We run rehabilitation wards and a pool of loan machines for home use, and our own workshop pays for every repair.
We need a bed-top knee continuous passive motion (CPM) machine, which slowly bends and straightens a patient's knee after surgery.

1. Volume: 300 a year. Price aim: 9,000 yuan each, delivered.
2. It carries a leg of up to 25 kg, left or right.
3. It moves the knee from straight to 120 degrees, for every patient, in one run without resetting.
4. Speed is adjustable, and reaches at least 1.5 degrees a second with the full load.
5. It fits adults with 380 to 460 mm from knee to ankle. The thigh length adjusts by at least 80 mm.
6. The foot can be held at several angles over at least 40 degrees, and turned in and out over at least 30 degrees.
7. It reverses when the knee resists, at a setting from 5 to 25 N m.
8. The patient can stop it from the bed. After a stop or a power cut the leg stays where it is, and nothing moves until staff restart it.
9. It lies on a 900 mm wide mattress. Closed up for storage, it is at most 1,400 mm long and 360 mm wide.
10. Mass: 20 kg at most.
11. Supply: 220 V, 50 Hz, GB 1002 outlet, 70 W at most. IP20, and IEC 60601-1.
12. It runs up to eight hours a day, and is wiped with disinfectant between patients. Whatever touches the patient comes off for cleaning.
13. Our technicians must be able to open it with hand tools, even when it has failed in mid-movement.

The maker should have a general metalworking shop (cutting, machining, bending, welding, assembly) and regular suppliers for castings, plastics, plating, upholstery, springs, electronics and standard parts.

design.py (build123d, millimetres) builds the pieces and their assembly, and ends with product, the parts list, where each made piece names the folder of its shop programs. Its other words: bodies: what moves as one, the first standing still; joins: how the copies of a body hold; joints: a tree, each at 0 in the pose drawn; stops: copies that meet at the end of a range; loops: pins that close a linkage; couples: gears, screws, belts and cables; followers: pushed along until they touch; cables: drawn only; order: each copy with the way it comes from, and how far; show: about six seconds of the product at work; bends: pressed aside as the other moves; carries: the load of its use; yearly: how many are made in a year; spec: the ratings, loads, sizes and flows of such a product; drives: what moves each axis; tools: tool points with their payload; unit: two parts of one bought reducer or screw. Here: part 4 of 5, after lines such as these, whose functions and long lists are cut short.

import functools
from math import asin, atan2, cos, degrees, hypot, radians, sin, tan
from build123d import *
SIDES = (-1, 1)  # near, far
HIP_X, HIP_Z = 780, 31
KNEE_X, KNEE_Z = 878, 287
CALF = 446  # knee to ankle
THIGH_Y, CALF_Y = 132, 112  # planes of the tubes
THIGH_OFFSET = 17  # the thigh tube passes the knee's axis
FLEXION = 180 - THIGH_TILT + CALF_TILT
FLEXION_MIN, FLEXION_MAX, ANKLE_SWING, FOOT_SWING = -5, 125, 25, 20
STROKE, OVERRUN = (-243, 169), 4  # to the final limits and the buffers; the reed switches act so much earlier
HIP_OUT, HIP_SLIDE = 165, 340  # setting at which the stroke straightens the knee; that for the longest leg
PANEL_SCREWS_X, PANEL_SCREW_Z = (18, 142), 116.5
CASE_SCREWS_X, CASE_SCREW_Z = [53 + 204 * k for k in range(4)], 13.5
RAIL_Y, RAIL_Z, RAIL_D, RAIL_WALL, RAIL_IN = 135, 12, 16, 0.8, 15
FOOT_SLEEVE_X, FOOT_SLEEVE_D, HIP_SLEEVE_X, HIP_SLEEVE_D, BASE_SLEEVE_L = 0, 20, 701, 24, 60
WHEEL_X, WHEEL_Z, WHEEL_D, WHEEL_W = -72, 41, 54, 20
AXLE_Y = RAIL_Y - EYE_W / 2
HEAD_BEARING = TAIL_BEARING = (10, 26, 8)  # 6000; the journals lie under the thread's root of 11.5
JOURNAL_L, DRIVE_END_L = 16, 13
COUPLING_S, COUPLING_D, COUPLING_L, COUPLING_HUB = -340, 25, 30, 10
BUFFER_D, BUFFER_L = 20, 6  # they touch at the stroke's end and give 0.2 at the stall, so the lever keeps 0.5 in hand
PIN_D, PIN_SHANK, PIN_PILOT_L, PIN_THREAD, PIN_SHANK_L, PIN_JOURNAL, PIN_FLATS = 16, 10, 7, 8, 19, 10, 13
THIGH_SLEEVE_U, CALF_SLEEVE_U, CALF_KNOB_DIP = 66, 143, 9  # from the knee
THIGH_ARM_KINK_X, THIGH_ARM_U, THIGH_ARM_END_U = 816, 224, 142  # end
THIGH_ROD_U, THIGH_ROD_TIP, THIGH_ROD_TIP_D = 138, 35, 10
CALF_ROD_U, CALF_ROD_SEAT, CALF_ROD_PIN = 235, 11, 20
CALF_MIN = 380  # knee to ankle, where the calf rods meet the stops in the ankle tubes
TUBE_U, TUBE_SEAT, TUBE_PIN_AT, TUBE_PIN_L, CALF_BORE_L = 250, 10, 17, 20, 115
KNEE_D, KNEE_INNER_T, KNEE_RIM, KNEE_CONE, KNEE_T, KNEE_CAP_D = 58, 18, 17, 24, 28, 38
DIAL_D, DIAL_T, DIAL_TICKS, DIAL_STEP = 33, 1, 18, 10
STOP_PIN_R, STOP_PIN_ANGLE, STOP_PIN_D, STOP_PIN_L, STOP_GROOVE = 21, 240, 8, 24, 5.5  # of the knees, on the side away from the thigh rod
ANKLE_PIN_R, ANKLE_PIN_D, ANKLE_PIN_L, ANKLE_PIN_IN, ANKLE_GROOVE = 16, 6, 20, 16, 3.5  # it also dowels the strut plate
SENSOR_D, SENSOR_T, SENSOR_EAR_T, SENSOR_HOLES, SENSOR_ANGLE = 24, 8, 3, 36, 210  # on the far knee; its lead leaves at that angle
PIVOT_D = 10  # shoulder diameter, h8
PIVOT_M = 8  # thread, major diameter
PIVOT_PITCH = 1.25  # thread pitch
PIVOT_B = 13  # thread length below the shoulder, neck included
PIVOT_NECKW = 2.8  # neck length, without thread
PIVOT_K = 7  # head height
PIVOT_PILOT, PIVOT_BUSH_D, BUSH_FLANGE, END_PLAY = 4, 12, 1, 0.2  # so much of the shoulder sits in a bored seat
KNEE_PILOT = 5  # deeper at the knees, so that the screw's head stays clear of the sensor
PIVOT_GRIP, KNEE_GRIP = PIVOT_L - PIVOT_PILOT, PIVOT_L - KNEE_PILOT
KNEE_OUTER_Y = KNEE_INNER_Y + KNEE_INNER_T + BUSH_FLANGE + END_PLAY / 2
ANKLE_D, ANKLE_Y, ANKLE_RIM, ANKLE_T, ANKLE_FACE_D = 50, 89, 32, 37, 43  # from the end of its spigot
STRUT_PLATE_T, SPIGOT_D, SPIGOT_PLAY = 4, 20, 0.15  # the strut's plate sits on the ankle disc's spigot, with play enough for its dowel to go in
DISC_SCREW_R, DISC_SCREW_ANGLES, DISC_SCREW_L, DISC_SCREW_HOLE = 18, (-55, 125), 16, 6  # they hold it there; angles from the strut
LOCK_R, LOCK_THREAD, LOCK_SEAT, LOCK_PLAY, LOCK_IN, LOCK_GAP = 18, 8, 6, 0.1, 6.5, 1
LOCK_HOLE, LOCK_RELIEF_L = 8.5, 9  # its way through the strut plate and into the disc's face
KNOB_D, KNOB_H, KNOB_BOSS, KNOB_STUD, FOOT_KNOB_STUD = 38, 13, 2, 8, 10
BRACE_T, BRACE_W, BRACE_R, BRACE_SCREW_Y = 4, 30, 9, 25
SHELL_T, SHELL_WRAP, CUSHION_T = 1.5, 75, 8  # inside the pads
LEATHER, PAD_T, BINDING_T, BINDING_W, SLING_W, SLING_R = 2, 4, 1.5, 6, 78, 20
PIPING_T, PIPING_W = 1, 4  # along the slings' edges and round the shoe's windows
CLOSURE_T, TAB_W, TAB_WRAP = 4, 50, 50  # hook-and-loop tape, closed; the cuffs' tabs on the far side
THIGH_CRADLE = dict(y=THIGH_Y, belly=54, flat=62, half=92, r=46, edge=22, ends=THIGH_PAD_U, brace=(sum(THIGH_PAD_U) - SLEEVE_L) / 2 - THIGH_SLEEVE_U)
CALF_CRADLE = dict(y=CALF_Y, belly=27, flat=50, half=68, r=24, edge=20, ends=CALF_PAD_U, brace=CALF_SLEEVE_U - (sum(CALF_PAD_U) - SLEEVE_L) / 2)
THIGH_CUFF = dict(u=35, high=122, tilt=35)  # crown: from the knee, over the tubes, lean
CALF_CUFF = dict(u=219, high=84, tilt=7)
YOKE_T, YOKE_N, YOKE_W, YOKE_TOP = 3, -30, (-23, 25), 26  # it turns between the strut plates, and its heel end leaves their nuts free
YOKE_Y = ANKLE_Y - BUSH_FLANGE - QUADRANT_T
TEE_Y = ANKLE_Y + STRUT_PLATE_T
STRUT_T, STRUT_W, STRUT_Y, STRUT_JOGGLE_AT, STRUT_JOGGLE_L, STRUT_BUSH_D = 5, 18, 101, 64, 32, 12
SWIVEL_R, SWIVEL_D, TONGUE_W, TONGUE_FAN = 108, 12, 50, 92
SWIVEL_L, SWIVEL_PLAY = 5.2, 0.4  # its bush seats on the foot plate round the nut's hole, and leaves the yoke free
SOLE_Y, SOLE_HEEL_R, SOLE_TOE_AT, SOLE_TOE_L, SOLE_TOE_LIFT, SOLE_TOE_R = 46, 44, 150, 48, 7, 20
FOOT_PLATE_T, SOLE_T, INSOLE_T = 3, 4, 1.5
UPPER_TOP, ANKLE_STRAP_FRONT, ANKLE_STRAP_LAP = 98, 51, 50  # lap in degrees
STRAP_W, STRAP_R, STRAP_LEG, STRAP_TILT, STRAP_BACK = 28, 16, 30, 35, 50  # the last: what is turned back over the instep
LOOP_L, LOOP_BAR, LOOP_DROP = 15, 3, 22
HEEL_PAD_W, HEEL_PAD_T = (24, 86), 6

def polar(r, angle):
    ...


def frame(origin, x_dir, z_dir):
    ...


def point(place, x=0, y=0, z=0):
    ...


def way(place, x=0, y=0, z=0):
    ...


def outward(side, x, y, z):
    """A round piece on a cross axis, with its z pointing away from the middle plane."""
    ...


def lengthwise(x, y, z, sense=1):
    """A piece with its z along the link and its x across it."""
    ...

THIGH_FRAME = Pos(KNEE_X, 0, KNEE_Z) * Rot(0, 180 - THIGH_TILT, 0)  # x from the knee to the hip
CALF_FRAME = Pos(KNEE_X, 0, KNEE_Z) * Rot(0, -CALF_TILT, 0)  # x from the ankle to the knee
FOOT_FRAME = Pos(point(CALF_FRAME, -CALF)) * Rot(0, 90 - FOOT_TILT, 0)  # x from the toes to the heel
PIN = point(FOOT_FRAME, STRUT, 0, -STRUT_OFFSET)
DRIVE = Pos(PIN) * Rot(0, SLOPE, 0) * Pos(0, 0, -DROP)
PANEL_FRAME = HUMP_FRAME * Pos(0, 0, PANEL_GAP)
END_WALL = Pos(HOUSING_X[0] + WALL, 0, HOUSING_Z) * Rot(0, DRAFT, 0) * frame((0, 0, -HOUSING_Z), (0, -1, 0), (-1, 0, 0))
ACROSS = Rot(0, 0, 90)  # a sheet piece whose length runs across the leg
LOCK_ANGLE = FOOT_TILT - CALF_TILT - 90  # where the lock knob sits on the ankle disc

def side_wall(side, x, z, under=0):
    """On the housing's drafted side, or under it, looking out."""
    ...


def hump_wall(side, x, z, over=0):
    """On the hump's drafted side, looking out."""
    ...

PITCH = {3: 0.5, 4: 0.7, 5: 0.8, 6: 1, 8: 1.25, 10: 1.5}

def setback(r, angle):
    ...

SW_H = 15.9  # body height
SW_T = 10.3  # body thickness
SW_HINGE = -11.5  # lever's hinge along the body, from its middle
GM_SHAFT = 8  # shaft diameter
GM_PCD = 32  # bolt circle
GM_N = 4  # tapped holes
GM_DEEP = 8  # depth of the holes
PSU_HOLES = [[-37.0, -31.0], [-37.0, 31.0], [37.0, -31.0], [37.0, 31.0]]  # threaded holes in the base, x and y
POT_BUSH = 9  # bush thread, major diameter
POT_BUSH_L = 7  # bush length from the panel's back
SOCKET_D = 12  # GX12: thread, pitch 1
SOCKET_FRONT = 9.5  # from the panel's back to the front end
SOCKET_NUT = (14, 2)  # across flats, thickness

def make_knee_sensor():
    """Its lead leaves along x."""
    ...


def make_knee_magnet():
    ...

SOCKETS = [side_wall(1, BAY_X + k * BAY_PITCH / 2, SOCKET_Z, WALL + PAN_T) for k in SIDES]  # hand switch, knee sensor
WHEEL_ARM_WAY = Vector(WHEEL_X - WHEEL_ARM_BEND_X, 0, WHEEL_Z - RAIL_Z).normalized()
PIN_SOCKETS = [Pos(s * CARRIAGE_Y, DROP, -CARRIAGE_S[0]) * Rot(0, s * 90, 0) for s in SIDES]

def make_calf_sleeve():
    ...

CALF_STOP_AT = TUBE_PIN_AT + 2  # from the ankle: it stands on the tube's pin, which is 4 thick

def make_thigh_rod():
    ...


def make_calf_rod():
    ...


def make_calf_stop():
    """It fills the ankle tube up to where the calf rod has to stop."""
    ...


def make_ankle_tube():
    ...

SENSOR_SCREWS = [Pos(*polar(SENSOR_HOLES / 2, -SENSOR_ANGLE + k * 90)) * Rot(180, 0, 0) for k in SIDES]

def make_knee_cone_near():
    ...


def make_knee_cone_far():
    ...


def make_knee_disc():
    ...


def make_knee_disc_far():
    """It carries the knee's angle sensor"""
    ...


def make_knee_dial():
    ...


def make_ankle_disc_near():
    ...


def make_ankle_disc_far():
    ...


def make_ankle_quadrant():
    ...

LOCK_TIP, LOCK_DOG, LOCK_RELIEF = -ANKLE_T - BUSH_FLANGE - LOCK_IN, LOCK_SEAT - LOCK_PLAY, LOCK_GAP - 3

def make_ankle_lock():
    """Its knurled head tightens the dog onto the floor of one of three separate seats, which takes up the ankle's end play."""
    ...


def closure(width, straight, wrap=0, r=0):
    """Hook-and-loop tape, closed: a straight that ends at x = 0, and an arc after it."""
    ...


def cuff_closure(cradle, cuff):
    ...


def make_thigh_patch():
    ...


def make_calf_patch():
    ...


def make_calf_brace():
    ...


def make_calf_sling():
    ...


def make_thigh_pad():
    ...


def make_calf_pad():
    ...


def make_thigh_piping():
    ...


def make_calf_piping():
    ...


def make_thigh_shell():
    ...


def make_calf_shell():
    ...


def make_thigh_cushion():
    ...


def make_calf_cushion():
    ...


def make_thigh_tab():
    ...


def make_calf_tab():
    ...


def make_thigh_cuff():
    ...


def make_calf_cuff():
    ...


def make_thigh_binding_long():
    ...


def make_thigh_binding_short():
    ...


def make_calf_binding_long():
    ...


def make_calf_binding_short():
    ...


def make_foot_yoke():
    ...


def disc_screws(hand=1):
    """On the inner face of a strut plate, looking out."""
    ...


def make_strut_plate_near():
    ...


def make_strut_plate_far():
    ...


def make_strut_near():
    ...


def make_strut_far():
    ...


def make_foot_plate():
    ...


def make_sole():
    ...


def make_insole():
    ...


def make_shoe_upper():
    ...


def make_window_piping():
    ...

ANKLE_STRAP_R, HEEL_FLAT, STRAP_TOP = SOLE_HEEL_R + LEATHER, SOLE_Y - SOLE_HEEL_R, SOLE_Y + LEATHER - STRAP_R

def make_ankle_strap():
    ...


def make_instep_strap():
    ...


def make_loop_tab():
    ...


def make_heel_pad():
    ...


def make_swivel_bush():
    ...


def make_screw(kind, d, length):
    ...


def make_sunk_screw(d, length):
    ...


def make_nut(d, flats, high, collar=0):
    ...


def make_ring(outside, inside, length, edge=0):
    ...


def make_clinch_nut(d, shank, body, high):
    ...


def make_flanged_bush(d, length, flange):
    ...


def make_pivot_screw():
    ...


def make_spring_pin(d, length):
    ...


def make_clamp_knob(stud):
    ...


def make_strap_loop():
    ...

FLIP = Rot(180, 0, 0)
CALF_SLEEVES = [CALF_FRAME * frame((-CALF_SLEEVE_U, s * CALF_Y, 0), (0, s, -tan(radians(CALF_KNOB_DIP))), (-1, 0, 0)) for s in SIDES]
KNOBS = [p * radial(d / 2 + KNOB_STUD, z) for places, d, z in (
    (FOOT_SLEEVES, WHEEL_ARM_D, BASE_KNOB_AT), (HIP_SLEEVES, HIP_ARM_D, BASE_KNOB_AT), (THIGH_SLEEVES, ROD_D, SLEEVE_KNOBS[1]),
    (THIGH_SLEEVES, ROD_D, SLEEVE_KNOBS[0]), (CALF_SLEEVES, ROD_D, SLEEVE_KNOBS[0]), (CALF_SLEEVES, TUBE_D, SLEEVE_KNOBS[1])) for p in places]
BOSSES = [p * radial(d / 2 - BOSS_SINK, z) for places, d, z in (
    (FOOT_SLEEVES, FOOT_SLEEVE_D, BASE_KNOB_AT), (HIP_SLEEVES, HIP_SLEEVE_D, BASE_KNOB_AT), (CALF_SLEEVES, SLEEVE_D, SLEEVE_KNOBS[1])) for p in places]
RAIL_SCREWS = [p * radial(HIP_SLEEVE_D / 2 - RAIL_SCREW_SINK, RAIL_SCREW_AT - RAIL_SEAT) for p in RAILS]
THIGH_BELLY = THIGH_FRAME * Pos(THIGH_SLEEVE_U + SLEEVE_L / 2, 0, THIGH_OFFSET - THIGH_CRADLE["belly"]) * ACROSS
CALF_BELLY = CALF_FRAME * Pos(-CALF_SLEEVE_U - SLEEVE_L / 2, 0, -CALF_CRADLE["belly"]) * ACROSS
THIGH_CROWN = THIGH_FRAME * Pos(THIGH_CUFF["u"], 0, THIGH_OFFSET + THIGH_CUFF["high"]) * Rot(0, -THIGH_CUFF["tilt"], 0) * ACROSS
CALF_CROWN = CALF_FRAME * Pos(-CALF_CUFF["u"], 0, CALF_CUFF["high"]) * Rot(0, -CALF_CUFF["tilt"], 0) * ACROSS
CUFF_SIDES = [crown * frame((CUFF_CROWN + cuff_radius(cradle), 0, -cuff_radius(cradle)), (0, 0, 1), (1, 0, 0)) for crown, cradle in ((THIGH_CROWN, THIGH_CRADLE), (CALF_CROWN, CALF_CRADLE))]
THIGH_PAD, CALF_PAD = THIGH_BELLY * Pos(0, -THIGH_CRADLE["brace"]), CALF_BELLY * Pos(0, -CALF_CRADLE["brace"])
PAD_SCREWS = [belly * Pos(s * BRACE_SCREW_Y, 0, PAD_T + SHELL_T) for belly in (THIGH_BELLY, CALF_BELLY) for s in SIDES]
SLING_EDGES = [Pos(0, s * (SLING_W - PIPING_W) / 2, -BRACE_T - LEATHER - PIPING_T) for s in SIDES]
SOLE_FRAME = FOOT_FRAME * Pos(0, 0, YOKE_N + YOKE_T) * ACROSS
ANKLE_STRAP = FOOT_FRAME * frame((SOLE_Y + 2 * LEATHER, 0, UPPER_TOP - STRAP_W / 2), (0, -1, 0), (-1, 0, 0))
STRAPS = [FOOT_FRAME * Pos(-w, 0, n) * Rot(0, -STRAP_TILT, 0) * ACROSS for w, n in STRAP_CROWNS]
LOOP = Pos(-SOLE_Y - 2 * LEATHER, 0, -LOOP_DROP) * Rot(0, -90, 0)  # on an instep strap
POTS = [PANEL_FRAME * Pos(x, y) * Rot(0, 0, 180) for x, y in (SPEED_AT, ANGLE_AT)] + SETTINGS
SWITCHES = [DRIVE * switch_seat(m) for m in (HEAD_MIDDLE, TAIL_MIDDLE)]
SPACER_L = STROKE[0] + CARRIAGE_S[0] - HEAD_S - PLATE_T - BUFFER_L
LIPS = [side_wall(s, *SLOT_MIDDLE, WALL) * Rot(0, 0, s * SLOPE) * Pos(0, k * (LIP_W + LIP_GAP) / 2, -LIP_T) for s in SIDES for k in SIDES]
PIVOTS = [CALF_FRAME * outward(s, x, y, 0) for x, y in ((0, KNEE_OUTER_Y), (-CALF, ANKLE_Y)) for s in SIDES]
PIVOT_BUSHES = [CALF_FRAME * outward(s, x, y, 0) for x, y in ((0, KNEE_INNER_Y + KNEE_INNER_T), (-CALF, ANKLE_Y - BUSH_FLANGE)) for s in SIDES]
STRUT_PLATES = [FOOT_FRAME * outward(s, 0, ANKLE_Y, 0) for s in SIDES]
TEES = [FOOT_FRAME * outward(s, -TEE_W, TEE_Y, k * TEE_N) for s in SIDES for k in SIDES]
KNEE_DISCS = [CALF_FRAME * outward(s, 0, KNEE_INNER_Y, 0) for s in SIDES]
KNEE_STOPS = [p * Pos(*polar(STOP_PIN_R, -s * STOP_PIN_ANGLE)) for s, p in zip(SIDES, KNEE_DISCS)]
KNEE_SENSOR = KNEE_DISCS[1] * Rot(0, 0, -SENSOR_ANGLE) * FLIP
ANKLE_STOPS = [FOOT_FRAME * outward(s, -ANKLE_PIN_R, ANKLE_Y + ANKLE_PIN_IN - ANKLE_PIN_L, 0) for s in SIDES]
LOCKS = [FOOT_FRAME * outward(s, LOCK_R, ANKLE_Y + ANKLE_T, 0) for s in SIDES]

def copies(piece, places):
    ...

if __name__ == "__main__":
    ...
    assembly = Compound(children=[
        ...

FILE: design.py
        *copies(make_thigh_piping(), [THIGH_BELLY * edge for edge in SLING_EDGES]),  # Thigh piping
        THIGH_PAD * make_thigh_pad(),  # Thigh pad-1
        THIGH_PAD * Pos(0, 0, PAD_T) * make_thigh_shell(),  # Thigh shell-1
        THIGH_PAD * Pos(0, 0, PAD_T + SHELL_T) * make_thigh_cushion(),  # Thigh cushion-1
        THIGH_CROWN * make_thigh_cuff(),  # Thigh cuff-1
        THIGH_CROWN * Pos(0, 0, LEATHER) * make_thigh_binding_long(),  # Thigh binding long-1
        THIGH_CROWN * Pos(0, 0, LEATHER) * make_thigh_binding_short(),  # Thigh binding short-1
        THIGH_CROWN * Pos(0, 0, LEATHER) * Rot(0, 0, 180) * make_thigh_patch(),  # Thigh patch-1
        CUFF_SIDES[0] * Pos(0, 0, LEATHER) * cuff_closure(THIGH_CRADLE, THIGH_CUFF),  # Thigh fastener-1
        CUFF_SIDES[0] * Pos(0, 0, LEATHER + CLOSURE_T) * make_thigh_tab(),  # Thigh tab-1
        *copies(make_thigh_rod(), [THIGH_FRAME * lengthwise(0, s * THIGH_Y, THIGH_OFFSET) for s in SIDES]),  # Thigh rod
        THIGH_FRAME * outward(-1, 0, KNEE_OUTER_Y, 0) * make_knee_cone_near(),  # Knee cone near-1
        THIGH_FRAME * outward(1, 0, KNEE_OUTER_Y, 0) * make_knee_cone_far(),  # Knee cone far-1
        *copies(make_knee_dial(), [THIGH_FRAME * outward(s, 0, KNEE_OUTER_Y + KNEE_T - DIAL_T, 0) * Rot(0, 0, (s > 0) * (1 - DIAL_TICKS) * DIAL_STEP) for s in SIDES]),  # Knee dial
        *copies(make_pivot_screw(), [p * Pos(0, 0, pilot) * FLIP for p, pilot in zip(PIVOTS, (KNEE_PILOT, KNEE_PILOT, PIVOT_PILOT, PIVOT_PILOT))]),  # Pivot screw
        *copies(make_flanged_bush(PIVOT_D, 10, 18), PIVOT_BUSHES),  # Pivot bush
        KNEE_DISCS[0] * make_knee_disc(),  # Knee disc-1
        KNEE_DISCS[1] * make_knee_disc_far(),  # Knee disc far-1
        KNEE_SENSOR * make_knee_sensor(),  # Knee sensor-1
        PIVOTS[1] * Pos(0, 0, -KNEE_GRIP - PIVOT_K) * FLIP * make_knee_magnet(),  # Knee magnet-1
        *copies(make_screw("ISO7045", 3, 8), [KNEE_DISCS[1] * p * Pos(0, 0, SENSOR_EAR_T) for p in SENSOR_SCREWS]),  # Sensor screw
        *copies(make_ring(STOP_PIN_D, 0, STOP_PIN_L, 0.3), KNEE_STOPS),  # Stop pin
        *copies(make_ring(ANKLE_PIN_D, 0, ANKLE_PIN_L, 0.3), ANKLE_STOPS),  # Ankle pin
        *copies(make_calf_rod(), [CALF_FRAME * lengthwise(0, s * CALF_Y, 0, -1) for s in SIDES]),  # Calf rod
        *copies(make_spring_pin(4, KNEE_INNER_T), [p * Pos(-CALF_ROD_PIN, 0) for p in KNEE_DISCS]),  # Rod pin
        *copies(make_calf_sleeve(), CALF_SLEEVES),  # Calf sleeve
        CALF_BELLY * Pos(0, 0, -BRACE_T) * make_calf_brace(),  # Calf brace-1
        CALF_BELLY * Pos(0, 0, -BRACE_T - LEATHER) * make_calf_sling(),  # Calf sling-1
        *copies(make_calf_piping(), [CALF_BELLY * edge for edge in SLING_EDGES]),  # Calf piping
        CALF_PAD * make_calf_pad(),  # Calf pad-1
        CALF_PAD * Pos(0, 0, PAD_T) * make_calf_shell(),  # Calf shell-1
        CALF_PAD * Pos(0, 0, PAD_T + SHELL_T) * make_calf_cushion(),  # Calf cushion-1
        *copies(make_screw("ISO7380", 5, 10), PAD_SCREWS),  # Pad screw

        CALF_CROWN * make_calf_cuff(),  # Calf cuff-1
        CALF_CROWN * Pos(0, 0, LEATHER) * make_calf_binding_long(),  # Calf binding long-1
        CALF_CROWN * Pos(0, 0, LEATHER) * make_calf_binding_short(),  # Calf binding short-1
        CALF_CROWN * Pos(0, 0, LEATHER) * Rot(0, 0, 180) * make_calf_patch(),  # Calf patch-1
        CUFF_SIDES[1] * Pos(0, 0, LEATHER) * cuff_closure(CALF_CRADLE, CALF_CUFF),  # Calf fastener-1
        CUFF_SIDES[1] * Pos(0, 0, LEATHER + CLOSURE_T) * make_calf_tab(),  # Calf tab-1
        *copies(make_ankle_tube(), [CALF_FRAME * lengthwise(TUBE_SEAT - CALF, s * CALF_Y, 0) for s in SIDES]),  # Ankle tube
        *copies(make_calf_stop(), [CALF_FRAME * lengthwise(CALF_STOP_AT - CALF, s * CALF_Y, 0) for s in SIDES]),  # Calf stop
        *copies(make_spring_pin(4, TUBE_PIN_L), [p * Pos(TUBE_PIN_AT, 0, CALF_Y - ANKLE_Y - TUBE_PIN_L / 2) for p in PIVOTS[2:]]),  # Tube pin
        PIVOTS[2] * make_ankle_disc_near(),  # Ankle disc near-1
        PIVOTS[3] * make_ankle_disc_far(),  # Ankle disc far-1
        STRUT_PLATES[0] * make_strut_plate_near(),  # Strut plate near-1
        STRUT_PLATES[1] * make_strut_plate_far(),  # Strut plate far-1
        *copies(make_sunk_screw(5, DISC_SCREW_L), [plate * p for s, plate in zip(SIDES, STRUT_PLATES) for p in disc_screws(-s)]),  # Disc screw
        *copies(make_ankle_lock(), LOCKS),  # Ankle lock
        FOOT_FRAME * Pos(0, 0, YOKE_N) * ACROSS * make_foot_yoke(),  # Foot yoke-1
        *copies(make_ankle_quadrant(), [FOOT_FRAME * outward(s, 0, YOKE_Y, 0) for s in SIDES]),  # Ankle quadrant
        FOOT_FRAME * outward(-1, 0, TEE_Y, 0) * make_strut_near(),  # Strut near-1
        FOOT_FRAME * outward(1, 0, TEE_Y, 0) * make_strut_far(),  # Strut far-1
        *copies(make_flanged_bush(PIN_JOURNAL, 5.5, 18), [outward(s, PIN.X, STRUT_Y, PIN.Z) * FLIP for s in SIDES]),  # Strut bush
        *copies(make_screw("ISO7045", 6, 16), [p * Pos(0, 0, STRUT_T) for p in TEES]),  # Strut screw
        *copies(make_nut(6, 10, 5.2, 1.8), [p * Pos(0, 0, -STRUT_PLATE_T) * FLIP for p in TEES]),  # Yoke nut
        SOLE_FRAME * Pos(0, sum(HEEL_PAD_W) / 2, -YOKE_T - HEEL_PAD_T) * make_heel_pad(),  # Heel pad-1
        SOLE_FRAME * make_foot_plate(),  # Foot plate-1
        *copies(make_clinch_nut(6, 8.7, 11, 4), [SOLE_FRAME * Pos(0, w, FOOT_PLATE_T) for w in (0, SWIVEL_R)]),  # Foot plate nut
        SOLE_FRAME * FLIP * make_swivel_bush(),  # Swivel bush-1
        SOLE_FRAME * FLIP * Pos(0, 0, SWIVEL_L) * make_screw("ISO7045", 6, 12),  # Swivel screw-1
        SOLE_FRAME * Pos(0, SWIVEL_R, -YOKE_T) * FLIP * make_clamp_knob(FOOT_KNOB_STUD),  # Foot knob-1
        SOLE_FRAME * Pos(0, 0, FOOT_PLATE_T) * make_sole(),  # Sole-1
        SOLE_FRAME * Pos(0, 0, FOOT_PLATE_T + SOLE_T) * make_insole(),  # Insole-1
        FOOT_FRAME * frame((SOLE_Y + LEATHER, 0, 0), (0, -1, 0), (-1, 0, 0)) * make_shoe_upper(),  # Shoe upper-1
        *copies(make_window_piping(), [FOOT_FRAME * frame((0, y, 0), (-1, 0, 0), (0, 1, 0)) for y in (-SOLE_Y - LEATHER - PIPING_T, SOLE_Y)]),  # Window piping
        ANKLE_STRAP * make_ankle_strap(),  # Ankle strap-1
        ANKLE_STRAP * Pos(-HEEL_FLAT, 0, ANKLE_STRAP_FRONT + SOLE_Y + 2 * LEATHER) * Rot(0, 0, 180) * closure(STRAP_W - 3, 2 * HEEL_FLAT, ANKLE_STRAP_LAP - 5, ANKLE_STRAP_R + LEATHER),  # Ankle fastener-1
        *copies(make_instep_strap(), STRAPS),  # Instep strap
        *copies(closure(STRAP_W - 3, STRAP_BACK), [p * Pos(STRAP_BACK - STRAP_TOP, 0, LEATHER) for p in STRAPS]),  # Instep fastener
        *copies(make_strap_loop(), [p * LOOP for p in STRAPS]),  # Strap loop
        *copies(make_loop_tab(), [p * frame((-SOLE_Y - LEATHER, 0, LOOP_BAR - LOOP_DROP - LOOP_L / 2), (0, 0, 1), (-1, 0, 0)) for p in STRAPS]),  # Loop tab
    ])


# ---- Product
def named(piece, *numbers):
    return [f"{piece}-{n}" for n in numbers or (1,)]


def one(*pieces):
    return [f"{piece}-1" for piece in pieces]


def pair(*pieces):
    return [f"{piece}-{n}" for piece in pieces for n in (1, 2)]


def four(piece):
    return named(piece, 1, 2, 3, 4)


def made(material, finish, *pieces):
    return {piece: {"folder": piece.lower().replace(" ", "_"), "material": material, "finish": finish} for piece in pieces}


def standard(name, *pieces):
    return {piece: {"bought": name, "finish": "zinc steel"} for piece in pieces}


def unit(piece, name, material, finish, grams, *threads):
    return {piece: {"bought": name, "material": material, "finish": finish, "grams": grams, **({"threads": list(threads)} if threads else {})}}


def thread(male, d, pitch, start, end):
    return {"male": male, "d": d, "pitch": pitch, "from": list(start), "to": list(end)}


def axial(male, d, pitch, z0, z1, x=0, y=0):
    return thread(male, d, pitch, (x, y, z0), (x, y, z1))


def joint(name, kind, on, moves, at, axis, span=None, **more):
    return {"name": name, "type": kind, "on": on, "moves": moves, "at": list(at), "axis": list(axis), **({"range": list(span)} if span else {}), **more}


def put(names, source=None, travel=30, **more):
    return {"put": [names] if isinstance(names, str) else names, **({"from": list(source), "travel": travel} if source is not None else {}), **more}


def each(piece, places, travel=30, first=1):
    """Each copy comes in along its own z."""
    return [put(f"{piece}-{first + k}", way(p, z=1), travel) for k, p in enumerate(places)]


def group(name, steps, source=None, travel=30):
    return [{"group": name, "steps": steps}, put("@" + name, source, travel)]


def wrapped(*names):
    return [put(name, in_place="wound") for name in names]


GEAR_MOTOR = "planetary gear motor 42 mm, 24 V, 200 rpm, 1.5 N m, with encoder"
LEAD_SCREW = "trapezoidal lead screw and bronze flange nut Tr16x4, ends machined"
COUPLING = "jaw coupling 25 x 30, bores 8 and 8, 5 N m"
REED_CASE = "23 x 14 x 6, with slotted flange"
MICROSWITCH = "lever microswitch V3, lever 26 mm, 5 A 250 V"
POWER_SUPPLY = "enclosed medical power supply 24 V 65 W, 2.7 A, IEC 60601-1, 2 x MOPP, leakage under 100 uA, 99 x 82 x 30"
CORD_GLAND = "cable gland M12 x 1.5, cable 3.5 to 7 mm, nylon, IP68"
MAINS_SWITCH = "rectangular rocker switch 21 x 24, cut-out 19.2 x 22, 2-pole, 6 A"
POTENTIOMETER = "sealed rotary potentiometer 16 mm, 10k linear, splined shaft 15, M9, IP65"
STOP_SWITCH, START_SWITCH = (f"panel push button 16 mm, momentary, normally {contact}, flush, 3 A, IP65" for contact in ("closed", "open"))
HAND_SWITCH_UNIT = "patient's hand switch, red button 22 mm, normally closed, 24 V 1 A, on its coiled cord of 2 m"
PANEL_CONNECTOR_UNIT = "keyed in-line connector, 8 poles, 2.5 mm, with adhesive mount"
KNEE_SENSOR_UNIT = "touchless Hall angle sensor 24 mm, 5 V, analogue, IP67, with its magnet and coiled lead"
BUFFER = f"polyurethane buffer ring 12 x {BUFFER_D} x {BUFFER_L}, 95 Shore A"
STEEL, ALUMINIUM, BUSH_PLASTIC = "mild steel S235", "aluminium 6061-T6", "filled pa6 with solid lubricant"

PIECES = {
    **made("ABS V0", "#f2f2f4 plastic", "Housing"),
    **made("aluminium 5052-H32", "#a9aba6 paint", "Panel"),
    **made("rubber EPDM", "black rubber", "Slot lip"),
    **made("rubber EPDM", "#4a4a4e rubber", "Grip"),
    **made("steel DC01", "zinc steel", "Striker"),
    **made("foam", "black foam", "Panel gasket", "Thigh cushion", "Calf cushion"),  # closed cells, with a skin that can be wiped
    **made(STEEL, "zinc steel", "Bearing cover"),
    **made(STEEL, "chrome", "Foot bar", "Hip bar", "Rail", "Foot sleeve", "Hip sleeve near", "Hip sleeve far", "Wheel arm", "Axle eye", "Barrel cap",
           "Thigh sleeve", "Calf sleeve", "Knob boss", "Strut near", "Strut far"),
    **made("structural steel S355", "chrome", "Hip arm", "Thigh arm near", "Thigh arm far", "Thigh brace", "Calf brace", "Foot yoke", "Ankle quadrant"),
    **made("alloy steel 42CrMo4", "chrome", "Thigh rod", "Calf rod", "Ankle tube", "Ankle lock"),  # bought quenched and tempered
    **made("stainless steel 303", "stainless steel", "Axle", "Strut pin", "Hip spool"),
    **made("hardened shaft steel", "bright steel", "Guide"),
    **made(ALUMINIUM, "aluminium", "Head plate", "Tail plate", "Motor plate", "Motor pillar", "Carriage", "Hip barrel", "Calf stop"),
    **made(ALUMINIUM, "polished aluminium", "Knee cone near", "Knee cone far", "Knee disc", "Knee disc far", "Ankle disc near", "Ankle disc far"),
    **made("aluminium 5052-H32", "aluminium", "Chassis pan", "Foot plate", "Thigh shell", "Calf shell"),
    **made("ABS", "#d3e0e6 plastic", "Knee dial"),
    **made("brass C360", "brass", "Swivel bush"),
    **made("FR4", "green", "Control board"),
    **made("leather", "#141416 leather", "Seat flap", "Hip guard", "Thigh sling", "Calf sling", "Thigh pad", "Calf pad", "Thigh cuff", "Calf cuff", "Thigh binding long", "Thigh binding short",
           "Calf binding long", "Calf binding short", "Thigh patch", "Calf patch", "Sole", "Insole", "Shoe upper", "Ankle strap", "Instep strap", "Heel pad",
           "Thigh tab", "Calf tab", "Loop tab", "Thigh piping", "Calf piping", "Window piping"),
    **made(STEEL, "chrome", "Strut plate near", "Strut plate far"),
    **standard("ISO7380 M4x8", "Housing screw"), **standard("ISO7045 M4x8", "Striker screw"), **standard("ISO7045 M3x4", "Rail screw"), **standard("ISO7045 M4x10", "Cap screw"),
    **standard("ISO7045 M3x16", "Switch screw"), **standard("ISO7045 M3x3", "Supply screw"), **standard("ISO7045 M3x6", "Board screw", "Panel screw"), **standard("ISO7045 M3x8", "Reed screw", "Sensor screw"),
    **standard("ISO7045 M6x16", "Strut screw"), **standard("ISO7045 M6x12", "Swivel screw"), **standard("ISO7380 M5x10", "Pad screw"), **standard("ISO10642 M5x16", "Disc screw"),
    "Panel insert": {"bought": "INSERT M3x3", "finish": "brass"},
    **standard("ISO10642 M5x10", "Bar screw"), **standard("ISO7380 M5x12", "Plate screw"), **standard("ISO4762 M6x20", "Guide screw"), **standard("ISO4762 M6x70", "Pillar screw"),
    **standard("ISO4762 M4x10", "Cover screw"), **standard("ISO7380 M4x12", "Motor screw"), **standard("ISO4762 M5x20", "Nut screw"), **standard("ISO7089 M6", "Guide washer"),
    **standard("ISO4026 M4x8", "Coupling screw"), **standard("ISO4026 M6x20", "Barrel screw"), **standard("ISO4026 M5x14", "Spool screw"),
    **standard("CLINCH M4", "Pan nut"), **standard("CLINCH M5", "Bar nut"), **standard("CLINCH M6", "Foot plate nut"), **standard("STANDOFF M3x8", "Standoff"), **standard("STUD M4x15", "Earth stud"),
    **standard("DIN1587 M8", "Axle nut"), **standard("DIN1587 M6", "Strut nut"), **standard("ISO7040 M6", "Yoke nut"), **standard("ISO4032 M4", "Earth nut"),
    **standard("ISO4035 M10x1", "Screw lock nut"), **standard("DIN6799 9", "Screw clip"),
    **unit("Rod pin", "slotted spring pin 4 x 18, ISO 8752", "spring steel", "blackened steel", 1.1),
    **unit("Tube pin", "slotted spring pin 4 x 20, ISO 8752", "spring steel", "blackened steel", 1.2),
    **unit("Stop pin", "hardened dowel pin 8 m6 x 24, steel, ISO 8734", "bearing steel 100Cr6", "steel", 9.4),
    **unit("Ankle pin", "hardened dowel pin 6 m6 x 20, steel, ISO 8734", "bearing steel 100Cr6", "steel", 4.4),
    **standard("BEARING 6000", "Head bearing inner", "Head bearing outer", "Tail bearing inner", "Tail bearing outer"),
    **unit("Earth washer", "serrated lock washer M4, DIN 6798 A", "stainless steel 304", "stainless steel", 0.1),
    **unit("Strut washer", "large washer M6, ISO 7093", "steel", "zinc steel", 2.8),
    **unit("Screw shim", "shim ring 10 x 14 x 1", "steel", "steel", 0.6),
    **unit("Buffer spacer", f"aluminium spacer 12.2 x {BUFFER_D} x {SPACER_L}", "aluminium", "aluminium", 7.5),
    **unit("Head buffer", BUFFER, "polyurethane rubber", "black rubber", 1.4),
    **unit("Tail buffer", BUFFER, "polyurethane rubber", "black rubber", 1.4),
    **unit("Guide bush", "sintered bronze bush 12 x 16 x 20", "sintered bronze", "bronze", 12),
    **unit("Hip bush", "sintered bronze bush 12 x 18 x 12", "sintered bronze", "bronze", 11),
    **unit("Pivot bush", "flanged plain bush 10 x 12 x 10, flange 18, plastic", BUSH_PLASTIC, "dark grey plastic", 0.7),
    **unit("Strut bush", "flanged plain bush 10 x 12 x 5.5, flange 18, plastic", BUSH_PLASTIC, "dark grey plastic", 0.4),
    **unit("Pivot screw", "shoulder screw 10 x 16, M8, ISO 7379, 12.9", "alloy steel 12.9", "blackened steel", 24.1, axial(True, PIVOT_M, PIVOT_PITCH, -PIVOT_NECKW, -PIVOT_B)),
    **unit("Clamp knob", "round knurled clamping knob 38, M6x8 stud screw", "phenolic and steel", "#1c1c1e plastic", 24, axial(True, 6, 1, 0, -KNOB_STUD)),
    **unit("Foot knob", "round knurled clamping knob 38, M6x10 stud screw", "phenolic and steel", "#1c1c1e plastic", 24, axial(True, 6, 1, 0, -FOOT_KNOB_STUD)),
    **unit("Wheel", "solid wheel 54 x 20, bore 12, plain bearing, rubber tread", "rubber and pa6", "#4a4a4e plastic", 42),
    **unit("Lead screw", LEAD_SCREW, "steel C45", "steel", 635, axial(True, 10, 1, -JOURNAL_L, -HEAD_BEARING[2])),
    **unit("Lead nut", LEAD_SCREW, "bronze", "bronze", 230),
    **unit("Coupling hub", COUPLING, "aluminium", "aluminium", 14, thread(False, 4, 0.7, (COUPLING_D / 2, 0, COUPLING_HUB / 2), (GM_SHAFT / 2, 0, COUPLING_HUB / 2))),
    **unit("Coupling spider", COUPLING, "polyurethane", "red plastic", 3),
    **unit("Gearbox", GEAR_MOTOR, "steel and zinc", "steel", 290, *[axial(False, 4, 0.7, 0, -GM_DEEP, *polar(GM_PCD / 2, 45 + 90 * k)) for k in range(GM_N)]),
    **unit("Motor", GEAR_MOTOR, "zinc steel", "grey zinc steel", 355),
    **unit("Motor shaft", GEAR_MOTOR, "steel C45", "steel", 12),
    **unit("Limit switch", MICROSWITCH, "pbt", "black plastic", 6.1),
    **unit("Switch lever", MICROSWITCH, "stainless steel 304", "stainless steel", 0.8),
    **unit("Reed switch", f"reed switch {REED_CASE}, normally closed, opens at 12 mm", "pbt", "black plastic", 2.5),
    **unit("Reed magnet", f"actuator magnet {REED_CASE}", "pbt and alnico", "black plastic", 4),
    **unit("Power supply", POWER_SUPPLY, "aluminium", "aluminium", 250, *[axial(False, 3, 0.5, 0, 2, x, y) for x, y in PSU_HOLES]),
    **unit("Terminal cover", POWER_SUPPLY, "pc", "clear", 1.5),
    **unit("Earth terminal", "insulated ring terminal M4, 1.5 mm2", "copper", "tin", 0.8),
    **unit("Cord gland", CORD_GLAND, "pa6", "black plastic", 2, axial(True, 12, 1.5, 1, -7)),
    **unit("Gland seal", CORD_GLAND, "rubber", "black", 0.6),
    **unit("Gland cap", CORD_GLAND, "pa6", "black plastic", 1.3),
    **unit("Gland nut", CORD_GLAND, "pa6", "black plastic", 1, axial(False, 12, 1.5, -2, -7)),
    **unit("Fuse holder", "panel fuse holder 5 x 20 with fuse T 1 A H 250 V", "pbt", "black plastic", 7, axial(True, 12, 1, 0, -10)),
    **unit("Fuse holder nut", "panel nut M12 x 1, 14 across flats, 3 thick", "nickel brass", "nickel", 1.5, axial(False, 12, 1, 0, 3)),
    **unit("Mains switch", MAINS_SWITCH, "pa66", "black plastic", 4.9),
    **unit("Mains rocker", MAINS_SWITCH, "pa66", "black plastic", 1.6),
    **unit("Mains plug", "moulded mains plug GB 1002, 10 A 250 V, on its cord 3 x 0.75 mm2", "pvc", "black plastic", 35),
    **unit("Cable clip", "self-adhesive flat cable clip, 8 mm", "pa6", "white plastic", 0.7),
    **unit("Potentiometer", POTENTIOMETER, "zinc steel", "zinc steel", 7.5, axial(True, POT_BUSH, 0.75, 1, POT_BUSH_L)),
    **unit("Potentiometer shaft", POTENTIOMETER, "aluminium", "aluminium", 1.6),
    **unit("Potentiometer nut", POTENTIOMETER, "nickel brass", "nickel", 0.8, axial(False, POT_BUSH, 0.75, 2, 4.5)),
    **unit("Speed knob", "control knob for shaft 6 mm knurled 18T, 20 x 14, black", "ABS", "black plastic", 3),
    **unit("Setting knob", "control knob for shaft 6 mm knurled 18T, 20 x 14, black", "ABS", "black plastic", 3),
    **unit("Angle knob", "bar pointer knob for shaft 6 mm knurled 18T, 34 x 14, cream", "ABS", "#dcdccf plastic", 5),
    **unit("Stop switch", STOP_SWITCH, "stainless steel 304", "stainless steel", 13.7, axial(True, 16, 1, 0, -15)),
    **unit("Stop button", STOP_SWITCH, "stainless steel 304", "stainless steel", 2.3),
    **unit("Stop switch nut", STOP_SWITCH, "nickel brass", "nickel", 2.4, axial(False, 16, 1, -2, -5)),
    **unit("Start switch", START_SWITCH, "stainless steel 304", "stainless steel", 13.7, axial(True, 16, 1, 0, -15)),
    **unit("Start button", START_SWITCH, "stainless steel 304", "stainless steel", 2.3),
    **unit("Start switch nut", START_SWITCH, "nickel brass", "nickel", 2.4, axial(False, 16, 1, -2, -5)),
    **unit("Panel socket", PANEL_CONNECTOR_UNIT, "pa66", "white plastic", 2.5),
    **unit("Panel plug", PANEL_CONNECTOR_UNIT, "pa66", "white plastic", 1.5),
    **unit("Hand socket", "circular panel socket GX12, 2 poles, 5 A", "zinc", "nickel", 5, axial(True, SOCKET_D, 1, 0, SOCKET_FRONT)),
    **unit("Knee socket", "circular panel socket GX12, 4 poles, 5 A", "zinc", "nickel", 5, axial(True, SOCKET_D, 1, 0, SOCKET_FRONT)),
    **unit("Socket nut", "panel nut M12 x 1, 14 across flats, 2 thick", "nickel brass", "nickel", 1, axial(False, SOCKET_D, 1, 0, SOCKET_NUT[1])),
    **unit("Hand plug", "circular cable plug GX12, 2 poles, 5 A", "zinc", "nickel", 10, axial(False, SOCKET_D, 1, 4.5, SOCKET_FRONT)),
    **unit("Knee plug", "circular cable plug GX12, 4 poles, 5 A", "zinc", "nickel", 10, axial(False, SOCKET_D, 1, 4.5, SOCKET_FRONT)),
    **unit("Hand switch", HAND_SWITCH_UNIT, "ABS", "#d9dad6 plastic", 32),
    **unit("Hand button", HAND_SWITCH_UNIT, "ABS", "red plastic", 3),
    **unit("Knee sensor", KNEE_SENSOR_UNIT, "pbt", "black plastic", 8),
    **unit("Knee magnet", KNEE_SENSOR_UNIT, "pbt and neodymium", "black plastic", 1),
    **unit("Thigh fastener", "hook-and-loop tape 50 mm, both halves, thigh cuff", "nylon fabric", "black fabric", 6),
    **unit("Calf fastener", "hook-and-loop tape 50 mm, both halves, calf cuff", "nylon fabric", "black fabric", 4),
    **unit("Ankle fastener", "hook-and-loop tape 25 mm, both halves, 45 long", "nylon fabric", "black fabric", 1),
    **unit("Instep fastener", "hook-and-loop tape 25 mm, both halves, 50 long", "nylon fabric", "black fabric", 1),
    **unit("Sling fastener", "hook-and-loop tape 38 mm, both halves, 70 long", "nylon fabric", "black fabric", 2),
    **unit("Flap fastener", "hook-and-loop tape 30 mm, both halves, 30 long", "nylon fabric", "black fabric", 1),
    **unit("Strap loop", "rectangular strap loop 28 mm, acetal", "acetal", "black plastic", 1),
}
LOCK_PITCH = PITCH[LOCK_THREAD]
PIECES["Ankle lock"]["threads"] = [axial(True, LOCK_THREAD, LOCK_PITCH, 1.5 - ANKLE_T, LOCK_RELIEF)]
PIECES["Strut pin"]["threads"] = [axial(True, PIN_THREAD, PITCH[PIN_THREAD], -PIN_SHANK_L, -PIN_PILOT_L - 2)]
PIECES["Carriage"]["threads"] = [thread(False, PIN_THREAD, PITCH[PIN_THREAD], point(p, z=-PIN_PILOT_L - 1), point(p, z=-PIN_SHANK_L - 2)) for p in PIN_SOCKETS]
for hand, name in zip(SIDES, ("Ankle disc near", "Ankle disc far")):
    PIECES[name]["threads"] = [axial(False, LOCK_THREAD, LOCK_PITCH, ANKLE_T - LOCK_RELIEF_L, STRUT_PLATE_T, *polar(LOCK_R, -hand * LOCK_ANGLE))]

LEVERS = ("extension limit lever", "flexion limit lever")
DIALS = {"speed knob": "Speed knob-1", "angle knob": "Angle knob-1", "force knob": "Setting knob-1", "extension knob": "Setting knob-2"}
CRADLE = ("brace", "sling", "pad", "shell", "cushion", "cuff", "binding long", "binding short", "patch", "tab", "fastener")
BODIES = {
    "frame": one("Chassis pan"),
    "screw": one("Lead screw", "Motor shaft", "Coupling spider", "Head bearing inner", "Tail bearing inner", "Screw clip", "Screw lock nut") + pair("Screw shim", "Coupling hub", "Coupling screw"),
    "carriage": one("Carriage", "Lead nut", "Striker") + four("Nut screw") + four("Guide bush") + named("Reed screw", 5, 6, 7, 8)
    + pair("Reed magnet", "Striker screw", "Strut pin", "Strut washer", "Strut nut"),
    "handle": one("Axle", "Grip") + pair("Wheel arm", "Axle eye", "Axle nut"),
    "near wheel": ["Wheel-1"],
    "far wheel": ["Wheel-2"],
    **{lever: named("Switch lever", n + 1) for n, lever in enumerate(LEVERS)},
    **{name: [knob, f"Potentiometer shaft-{n + 1}"] for n, (name, knob) in enumerate(DIALS.items())},
    "hip bow": one("Hip barrel", "Seat flap", "Hip guard") + pair("Hip arm", "Barrel cap", "Cap screw", "Barrel screw", "Hip bush", "Flap fastener"),
    "thigh bow": one("Hip spool", "Thigh arm near", "Thigh arm far") + pair("Spool screw"),
    "thigh": one(*[f"Thigh {piece}" for piece in CRADLE]) + pair("Thigh sleeve", "Thigh piping", "Pad screw", "Sling fastener") + named("Clamp knob", 5, 6, 7, 8),
    "thigh rods": one("Knee cone near", "Knee cone far", "Knee magnet") + pair("Thigh rod", "Knee dial", "Pivot screw"),
    "calf rods": one("Knee disc", "Knee disc far", "Knee sensor") + pair("Calf rod", "Rod pin", "Stop pin", "Pivot bush", "Sensor screw"),
    "calf": one(*[f"Calf {piece}" for piece in CRADLE]) + pair("Calf sleeve", "Calf piping") + named("Pad screw", 3, 4) + named("Sling fastener", 3, 4) + named("Knob boss", 5, 6) + named("Clamp knob", 9, 10, 11, 12),
    "ankle tubes": one("Ankle disc near", "Ankle disc far", "Strut plate near", "Strut plate far", "Strut near", "Strut far") + pair("Ankle tube", "Calf stop", "Tube pin", "Ankle pin", "Strut bush")
    + four("Disc screw") + four("Strut screw") + four("Yoke nut") + named("Pivot screw", 3, 4),
    "near lock": ["Ankle lock-1"],
    "far lock": ["Ankle lock-2"],
    "foot": one("Foot yoke", "Heel pad") + pair("Ankle quadrant") + named("Pivot bush", 3, 4),
    "shoe": one("Foot plate", "Swivel bush", "Swivel screw", "Foot knob", "Sole", "Insole", "Shoe upper", "Ankle strap", "Ankle fastener")
    + pair("Foot plate nut", "Window piping", "Instep strap", "Instep fastener", "Strap loop", "Loop tab"),
}

X, Y, Z = Vector(1, 0, 0), Vector(0, 1, 0), Vector(0, 0, 1)
ALONG, OVER, DOWN_THIGH, UP_CALF = way(DRIVE, 1), way(DRIVE, z=1), way(THIGH_FRAME, 1), way(CALF_FRAME, 1)
SOLE_UP = way(FOOT_FRAME, z=1)
LOCK_TURNS = 360 * (LOCK_IN + 0.5) / LOCK_PITCH
CLAMPED = {"hip slide": 0, "thigh length": 0, "thigh rods": 0, "calf rods": 0, "calf length": 0, "ankle": 0}  # the settings, which stay while the carriage runs
KNEE_RANGE = (FLEXION - FLEXION_MAX, FLEXION - FLEXION_MIN)
CALF_STOP = CALF_MIN - CALF
LEVER_HINGE = (SW_HINGE, SW_H / 2 + 0.25, SW_T / 2)


def others(setting):
    """While one setting is changed, the carriage and the other settings stay."""
    return {name: 0 for name in ("carriage", *CLAMPED) if name != setting}


JOINTS = [
    joint("carriage", "slide", "frame", "carriage", PIN, ALONG, STROKE, after={**CLAMPED, "hip slide": HIP_OUT}),
    joint("screw", "hinge", "frame", "screw", point(DRIVE), ALONG),
    joint("hip slide", "slide", "frame", "hip bow", (HIP_SLEEVE_X, 0, RAIL_Z), X, (0, HIP_SLIDE), after=others("hip slide"), holds_by=["Clamp knob-3", "Hip arm-1"], comes_out=True),
    joint("hip", "hinge", "hip bow", "thigh bow", (HIP_X, 0, HIP_Z), Y, (-90, 28)),
    joint("thigh length", "slide", "thigh bow", "thigh", point(THIGH_FRAME, THIGH_ARM_END_U, 0, THIGH_OFFSET), -DOWN_THIGH, (0, 50), after=others("thigh length"), holds_by=["Clamp knob-5", "Thigh arm near-1"], comes_out=True),
    joint("thigh rods", "slide", "thigh", "thigh rods", point(THIGH_FRAME, THIGH_ROD_U, 0, THIGH_OFFSET), -DOWN_THIGH, (0, 48), after={**others("thigh rods"), "hip slide": HIP_OUT},
          holds_by=["Clamp knob-7", "Thigh rod-1"], comes_out=True),
    joint("knee", "hinge", "thigh rods", "calf rods", (KNEE_X, 0, KNEE_Z), Y, KNEE_RANGE),
    joint("calf rods", "slide", "calf rods", "calf", point(CALF_FRAME, -CALF_SLEEVE_U), -UP_CALF, (-30, 60), after={**others("calf rods"), "hip slide": HIP_OUT},
          holds_by=["Clamp knob-9", "Calf rod-1"], comes_out=True),
    joint("calf length", "slide", "calf", "ankle tubes", point(CALF_FRAME, -TUBE_U), -UP_CALF, (CALF_STOP, 15), after=others("calf length"), holds_by=["Clamp knob-11", "Ankle tube-1"], comes_out=True),
    joint("near lock", "screw", "ankle tubes", "near lock", point(LOCKS[0]), -Y, (0, 360 * ANKLE_T / LOCK_PITCH), pitch=LOCK_PITCH, comes_out=True),
    joint("far lock", "screw", "ankle tubes", "far lock", point(LOCKS[1]), Y, (0, 360 * ANKLE_T / LOCK_PITCH), pitch=LOCK_PITCH, comes_out=True),
    joint("ankle", "hinge", "ankle tubes", "foot", point(FOOT_FRAME), Y, (-ANKLE_SWING, ANKLE_SWING), after={**others("ankle"), "near lock": LOCK_TURNS, "far lock": LOCK_TURNS}, holds_by=["Ankle lock-1", "Ankle quadrant-1"]),
    joint("foot swivel", "hinge", "foot", "shoe", point(SOLE_FRAME), SOLE_UP, (-FOOT_SWING, FOOT_SWING), holds_by=["Foot knob-1", "Foot yoke-1"]),
    joint("handle slide", "slide", "frame", "handle", (FOOT_SLEEVE_X, 0, RAIL_Z), -X, (0, 100), holds_by=["Clamp knob-1", "Wheel arm-1"], comes_out=True),
    *[joint(name, "hinge", "handle", name, (WHEEL_X, s * (AXLE_Y - WHEEL_W / 2), WHEEL_Z), Y) for s, name in zip(SIDES, ("near wheel", "far wheel"))],
    *[joint(name, "hinge", "frame", name, point(p, *LEVER_HINGE), -OVER, (0, 6.8)) for p, name in zip(SWITCHES, LEVERS)],
    *[joint(name, "hinge", "frame", name, point(p), way(p, z=-1), (-150, 150), holds_by=[f"Potentiometer shaft-{n + 1}", f"Potentiometer-{n + 1}"]) for n, (p, name) in enumerate(zip(POTS, DIALS))],
]


def joined(how, firsts, seconds):
    """Joins copy to copy, or many to one."""
    return [[a, b, how] for a, b in zip(firsts, seconds * len(firsts) if len(seconds) == 1 else seconds)]


INNER_DISCS = one("Knee disc", "Knee disc far")
JOINS = [
    # TIG welds, made before plating
    *joined("weld", pair("Foot sleeve"), one("Foot bar")), *joined("weld", pair("Rail"), pair("Foot sleeve")), *joined("weld", one("Hip sleeve near", "Hip sleeve far"), one("Hip bar")),
    *joined("weld", pair("Wheel arm"), pair("Axle eye")), *joined("weld", pair("Thigh sleeve"), one("Thigh brace")), *joined("weld", pair("Calf sleeve"), one("Calf brace")),
    *joined("weld", pair("Ankle quadrant"), one("Foot yoke")),
    *joined("weld", named("Knob boss", *range(1, 7)), pair("Foot sleeve") + one("Hip sleeve near", "Hip sleeve far") + pair("Calf sleeve")),
    *joined("press", four("Panel insert"), one("Housing")),  # set hot
    *joined("press", named("Earth stud", 2), one("Panel")),
    *joined("press", named("Pan nut", *range(1, 9)) + four("Bar nut") + four("Standoff") + one("Earth stud"), one("Chassis pan")), *joined("press", pair("Foot plate nut"), one("Foot plate")),
    *joined("press", four("Guide bush"), one("Carriage")), *joined("press", pair("Hip bush"), one("Hip barrel")),
    *joined("press", one("Head bearing inner", "Tail bearing inner"), one("Lead screw")), *joined("press", one("Tail bearing outer"), one("Tail plate")),
    *joined("press", four("Pivot bush"), INNER_DISCS + pair("Ankle quadrant")), *joined("press", pair("Strut bush"), one("Strut near", "Strut far")),
    *joined("press", pair("Thigh rod"), one("Knee cone near", "Knee cone far")), *joined("press", pair("Rod pin"), INNER_DISCS),
    *joined("press", pair("Stop pin", "Ankle pin"), INNER_DISCS + one("Ankle disc near", "Ankle disc far")),
    *joined("press", pair("Tube pin"), one("Ankle disc near", "Ankle disc far")), *joined("press", list(DIALS.values()), four("Potentiometer shaft")),
    *joined("press", pair("Head buffer", "Tail buffer"), pair("Guide", "Guide")), *joined("press", one("Grip"), one("Axle")),
    *joined("snap", one("Mains switch", "Screw clip"), one("Chassis pan", "Lead screw")),
    *joined("glue", four("Slot lip"), one("Housing")), *joined("glue", pair("Knee dial"), one("Knee cone near", "Knee cone far")), *joined("glue", named("Cable clip", 1, 2, 3), one("Chassis pan")),
    *joined("glue", one("Thigh cushion", "Calf cushion", "Sole", "Insole", "Heel pad"), one("Thigh shell", "Calf shell", "Foot plate", "Sole", "Foot yoke")),
    *joined("glue", one("Panel gasket", "Panel socket"), one("Panel")), *joined("glue", one("Knee magnet"), named("Pivot screw", 2)),
    # Retaining compound takes the play out of the pinned rods and tubes
    *joined("glue", pair("Calf rod", "Ankle tube"), INNER_DISCS + one("Ankle disc near", "Ankle disc far")),
    *joined("glue", pair("Calf stop"), pair("Ankle tube")),
    # Slings and flap come off for cleaning: the tape's hooks stay on the sleeves, and the flap's tabs are closed round the hip arms by hand
    *joined("glue", four("Sling fastener"), pair("Thigh sleeve", "Calf sleeve")),
    *joined("sew", named("Sling fastener", 1, 2), one("Thigh sling")), *joined("sew", named("Sling fastener", 3, 4), one("Calf sling")),
    *joined("sew", pair("Flap fastener"), one("Seat flap")), *joined("snap", pair("Hip arm"), one("Seat flap")),
    *joined("sew", one("Hip guard"), one("Seat flap")),
    *joined("sew", pair("Thigh piping"), one("Thigh sling")), *joined("sew", pair("Calf piping"), one("Calf sling")),
    # A cuff is sewn to its pad's near side only; its free end tucks inside the far side, and the tab closes over it at any girth
    *[join for link in ("Thigh", "Calf") for join in (
        *joined("sew", one(*[f"{link} {piece}" for piece in ("pad", "binding long", "binding short", "patch")]), one(f"{link} cuff")),
        *joined("sew", one(f"{link} pad", f"{link} fastener"), one(f"{link} tab")))],
    # The ankle strap is sewn behind the heel and the instep straps on the far side; all three open in front
    *joined("sew", one("Sole", "Ankle strap") + pair("Instep strap", "Loop tab", "Window piping"), one("Shoe upper")),
    *joined("sew", one("Ankle fastener") + pair("Instep fastener"), one("Ankle strap") + pair("Instep strap")), *joined("sew", pair("Strap loop"), pair("Loop tab")),
]


def from_sides(names, travel=30, sense=1):
    """The near copy comes from the near side and the far one from the far side; sense -1: both from the middle."""
    return [put(name, Y * (s * sense), travel) for s, name in zip(SIDES, names)]


def leg_sleeves(link, place, crown, screws, *bosses):
    """A cradle: its sleeves welded to the brace, then the sling, the pad under its shell, and the cuff."""
    up = way(place, z=1)
    return [put(f"{link} brace-1"), *from_sides(pair(f"{link} sleeve")), *bosses, *wrapped(*named("Sling fastener", *screws), f"{link} sling-1", *pair(f"{link} piping")),
            put(f"{link} pad-1", up, 90), put(f"{link} shell-1", up, 90), put(named("Pad screw", *screws), up), put(f"{link} cushion-1", up, 90),
            *[put(f"{link} {piece}-1", way(crown, z=1), 130) for piece in ("cuff", "binding long", "binding short", "patch")], *wrapped(f"{link} fastener-1", f"{link} tab-1")]


def knee_rod(n, s):
    return [put(INNER_DISCS[n - 1]), put([f"Pivot bush-{n}", f"Stop pin-{n}"], Y * s), put(f"Calf rod-{n}", -UP_CALF), put(f"Rod pin-{n}", Y * -s)]


def thigh_rod(n, s, hand):
    return [put(f"Knee cone {hand}-1"), put(f"Thigh rod-{n}", DOWN_THIGH, 70), put(f"Knee dial-{n}", Y * s)]


def ankle_tube(n, s, hand):
    return [put(f"Ankle disc {hand}-1"), put(f"Ankle tube-{n}", UP_CALF), put([f"Tube pin-{n}", f"Ankle pin-{n}"], Y * -s, 40), put(f"Calf stop-{n}", UP_CALF, 180),
            put(f"Strut plate {hand}-1", Y * -s), put(named("Disc screw", 2 * n - 1, 2 * n), Y * -s)]


HANDS = [(1, -1, "near"), (2, 1, "far")]
SIDE_SCREWS = [side_wall(s, x, CASE_SCREW_Z) for s in SIDES for x in CASE_SCREWS_X]
PANEL_SCREWS = [hump_wall(s, x, PANEL_SCREW_Z) for s in SIDES for x in PANEL_SCREWS_X]
INWARD, BAY_OUT, PANEL_UP = way(END_WALL, z=-1), way(SOCKETS[0], z=1), way(PANEL_FRAME, z=1)

ORDER = [
    *group("pan", [
        put("Chassis pan-1"), *each("Pan nut", [p * FLIP for p in SIDE_SCREWS], 10), put(four("Bar nut"), Z), put(four("Standoff") + one("Earth stud"), -Z),
        *[put(f"Earth {piece}", Z) for piece in ("washer-1", "terminal-1", "washer-2", "nut-1", "terminal-2", "terminal-3", "washer-3", "nut-2")], put(named("Cable clip", 1, 2, 3), Z)]),
    *[put([f"Potentiometer-{n}", f"Potentiometer shaft-{n}"], -BAY_OUT) for n in (3, 4)], put(one("Hand socket", "Knee socket"), -BAY_OUT),
    put(named("Potentiometer nut", 3, 4) + pair("Socket nut"), BAY_OUT), put(pair("Setting knob"), BAY_OUT),
    put(one("Mains switch", "Mains rocker"), -INWARD), put(pair("Fuse holder"), -INWARD, 45), put(pair("Fuse holder nut"), INWARD, 40),
    put(one("Cord gland", "Gland seal", "Gland cap"), -INWARD), put("Gland nut-1", INWARD, 12), put("Mains plug-1", Z),
    put(one("Power supply", "Terminal cover"), Z, 100), put(four("Supply screw"), -Z), put("Control board-1", Z, 100), put(four("Board screw"), Z),
    *group("drive", [
        put("Head plate-1"),
        *group("spindle", [put("Lead screw-1"), put("Screw shim-2", -ALONG, 40), *group("slide", [
            put("Carriage-1"), put(pair("Guide bush"), -ALONG), put(named("Guide bush", 3, 4), ALONG), put("Lead nut-1", -ALONG, 45), put(four("Nut screw"), -ALONG),
            put(one("Striker") + pair("Reed magnet"), OVER), put(pair("Striker screw") + named("Reed screw", 5, 6, 7, 8), OVER)], ALONG, 260)], ALONG, 50),
        put(one("Head bearing inner", "Head bearing outer"), -ALONG, 40), put("Bearing cover-1", -ALONG, 40), put(four("Cover screw"), -ALONG),
        put("Screw shim-1", -ALONG), put("Screw lock nut-1", -ALONG),
        put(pair("Buffer spacer"), OVER), put(pair("Head buffer"), OVER), put(pair("Guide"), ALONG, 530), put(pair("Tail buffer"), ALONG), put("Tail plate-1", ALONG),
        put(one("Tail bearing inner", "Tail bearing outer"), ALONG), put("Screw clip-1", OVER), put(named("Guide washer", 3, 4), ALONG), put(pair("Guide screw"), ALONG),
        *[put([f"Limit switch-{n}", f"Switch lever-{n}"], OVER) for n in (1, 2)], put(pair("Reed switch"), OVER), put(four("Switch screw") + four("Reed screw"), OVER),
        put("Coupling hub-2", -ALONG), put("Coupling screw-2", Y), put("Coupling spider-1", -ALONG), put(pair("Motor pillar"), -ALONG),
        *group("gear motor", [put("Motor plate-1"), put(one("Gearbox", "Motor", "Motor shaft"), -ALONG), put(four("Motor screw"), ALONG),
                              put("Coupling hub-1", ALONG), put("Coupling screw-1", Y)], -ALONG, 20),
        put(pair("Guide washer"), -ALONG), put(pair("Pillar screw"), -ALONG, 75)], Z, 120),
    put(four("Plate screw"), -Z),
    *group("cover", [put("Housing-1"), *each("Slot lip", [p * FLIP for p in LIPS], 20), *each("Panel insert", PANEL_SCREWS, 10)], Z, 130),
    *each("Housing screw", SIDE_SCREWS, 12), *from_sides(pair("Strut pin"), 40),
    # The panel's lead and earth wire come up through the window, and are long enough to be connected with the panel lying beside it
    *group("panel", [
        put("Panel-1"), put("Earth stud-2", PANEL_UP), *[put(f"Earth {piece}", -PANEL_UP) for piece in ("washer-4", "terminal-4", "washer-5", "nut-3")],
        *[put([f"Potentiometer-{n}", f"Potentiometer shaft-{n}"], -PANEL_UP) for n in (1, 2)], put(pair("Potentiometer nut"), PANEL_UP), put(one("Speed knob", "Angle knob"), PANEL_UP),
        *[step for name in ("Stop", "Start") for step in (put(one(f"{name} switch", f"{name} button"), PANEL_UP, 45), put(f"{name} switch nut-1", -PANEL_UP, 40))],
        put("Panel gasket-1", -PANEL_UP, 45), put(one("Panel socket", "Panel plug"), -PANEL_UP)], PANEL_UP, 50),

    *each("Panel screw", PANEL_SCREWS),
    *group("base", [
        put("Foot bar-1"), put(pair("Foot sleeve"), Z), put(pair("Rail"), X),
        *group("hip sleeves", [put("Hip bar-1"), put(one("Hip sleeve near", "Hip sleeve far"), Z)], X), put(four("Knob boss"), Z), *each("Rail screw", RAIL_SCREWS)], -Z, 40),
    put(four("Bar screw"), -Z),
    *group("handle", [
        put("Axle-1"), put("Grip-1", Y, 270), *from_sides(pair("Wheel"), 50),
        *[step for n, s, _ in HANDS for step in group(f"wheel arm {n}", [put(f"Wheel arm-{n}"), put(f"Axle eye-{n}", WHEEL_ARM_WAY)], Y * s)], *from_sides(pair("Axle nut"))], -X, 160),
    *group("hip", [
        put("Hip barrel-1"), put("Hip spool-1", Y, 130), *from_sides(pair("Hip bush")), *from_sides(pair("Barrel cap")), *from_sides(pair("Cap screw")),
        *from_sides(one("Thigh arm near", "Thigh arm far"), 70), put(pair("Spool screw"), X), *from_sides(pair("Hip arm"), 70), put(pair("Barrel screw"), -X),
        *wrapped("Seat flap-1", *pair("Flap fastener")), put("Hip guard-1", Z)], X, 410),
    put(four("Clamp knob"), Z),
    *group("thigh cradle", leg_sleeves("Thigh", THIGH_FRAME, THIGH_CROWN, (1, 2)), -DOWN_THIGH, 80), *each("Clamp knob", KNOBS[4:6], first=5),
    *group("leg", [
        *group("calf cradle", leg_sleeves("Calf", CALF_FRAME, CALF_CROWN, (3, 4), *each("Knob boss", BOSSES[4:], first=5))),
        *[step for n, s, _ in HANDS for step in group(f"knee rod {n}", knee_rod(n, s), UP_CALF, 100)],
        *[step for n, s, hand in HANDS for step in group(f"thigh rod {n}", thigh_rod(n, s, hand), Y * s)], *from_sides(pair("Pivot screw"), 45, -1),
        put(one("Knee sensor", "Knee magnet"), -Y), put(pair("Sensor screw"), -Y),
        *group("yoke", [
            put("Foot yoke-1"), *from_sides(pair("Ankle quadrant")), *from_sides(named("Pivot bush", 3, 4)), put("Heel pad-1", -SOLE_UP),
            *[step for n, s, hand in HANDS for step in group(f"ankle tube {n}", ankle_tube(n, s, hand), Y * s)], *from_sides(named("Pivot screw", 3, 4), sense=-1)], -UP_CALF, 50),
        *each("Clamp knob", KNOBS[8:], first=9)], -DOWN_THIGH, 80),
    *each("Clamp knob", KNOBS[6:8], first=7),
    *[step for n, s, hand in HANDS for step in group(f"strut {n}", [put(f"Strut {hand}-1"), put(f"Strut bush-{n}", Y * -s)], Y * s)],
    *each("Strut screw", TEES), *each("Yoke nut", [p * FLIP for p in TEES]), *from_sides(pair("Strut washer")), *from_sides(pair("Strut nut")), *from_sides(pair("Ankle lock"), 50),
    *group("shoe", [
        put("Foot plate-1"), put(pair("Foot plate nut"), SOLE_UP), put("Sole-1", SOLE_UP), put("Insole-1", SOLE_UP), put("Shoe upper-1", SOLE_UP),
        *from_sides(pair("Window piping")), *wrapped("Ankle strap-1", "Ankle fastener-1"),
        put(pair("Loop tab"), -Y),
        *[put(f"Strap loop-{n + 1}", way(p, z=-1), turn={"at": list(point(p * LOOP, (LOOP_BAR - LOOP_L) / 2, 0, LOOP_BAR / 2)), "axis": list(way(p, y=-1)), "angle": 90}) for n, p in enumerate(STRAPS)],
        *wrapped(*pair("Instep strap", "Instep fastener"))], SOLE_UP, 30),
    put("Swivel bush-1", -SOLE_UP), put("Swivel screw-1", -SOLE_UP), put("Foot knob-1", -SOLE_UP),
    put(one("Hand plug", "Knee plug"), BAY_OUT), put(one("Hand switch", "Hand button"), Z),
]


def run(d, corners, body="frame"):
    """The way through some corners, each rounded to a little over three diameters."""
    corners = [Vector(c) for c in corners]
    legs = [(b - a).normalized() for a, b in zip(corners, corners[1:])]
    spots = [(corners[0], legs[0])]
    for corner, before, after in zip(corners[1:], legs, legs[1:]):
        back = setback(3.4 * d, before.get_angle(after))
        spots += [(corner - before * back, before), (corner + after * back, after)]
    return [[body, list(spot), list(heading)] for spot, heading in spots + [(corners[-1], legs[-1])]]


def cable(d, colour, *corners):
    return {"d": d, "finish": f"{colour} plastic", "through": run(d, corners)}
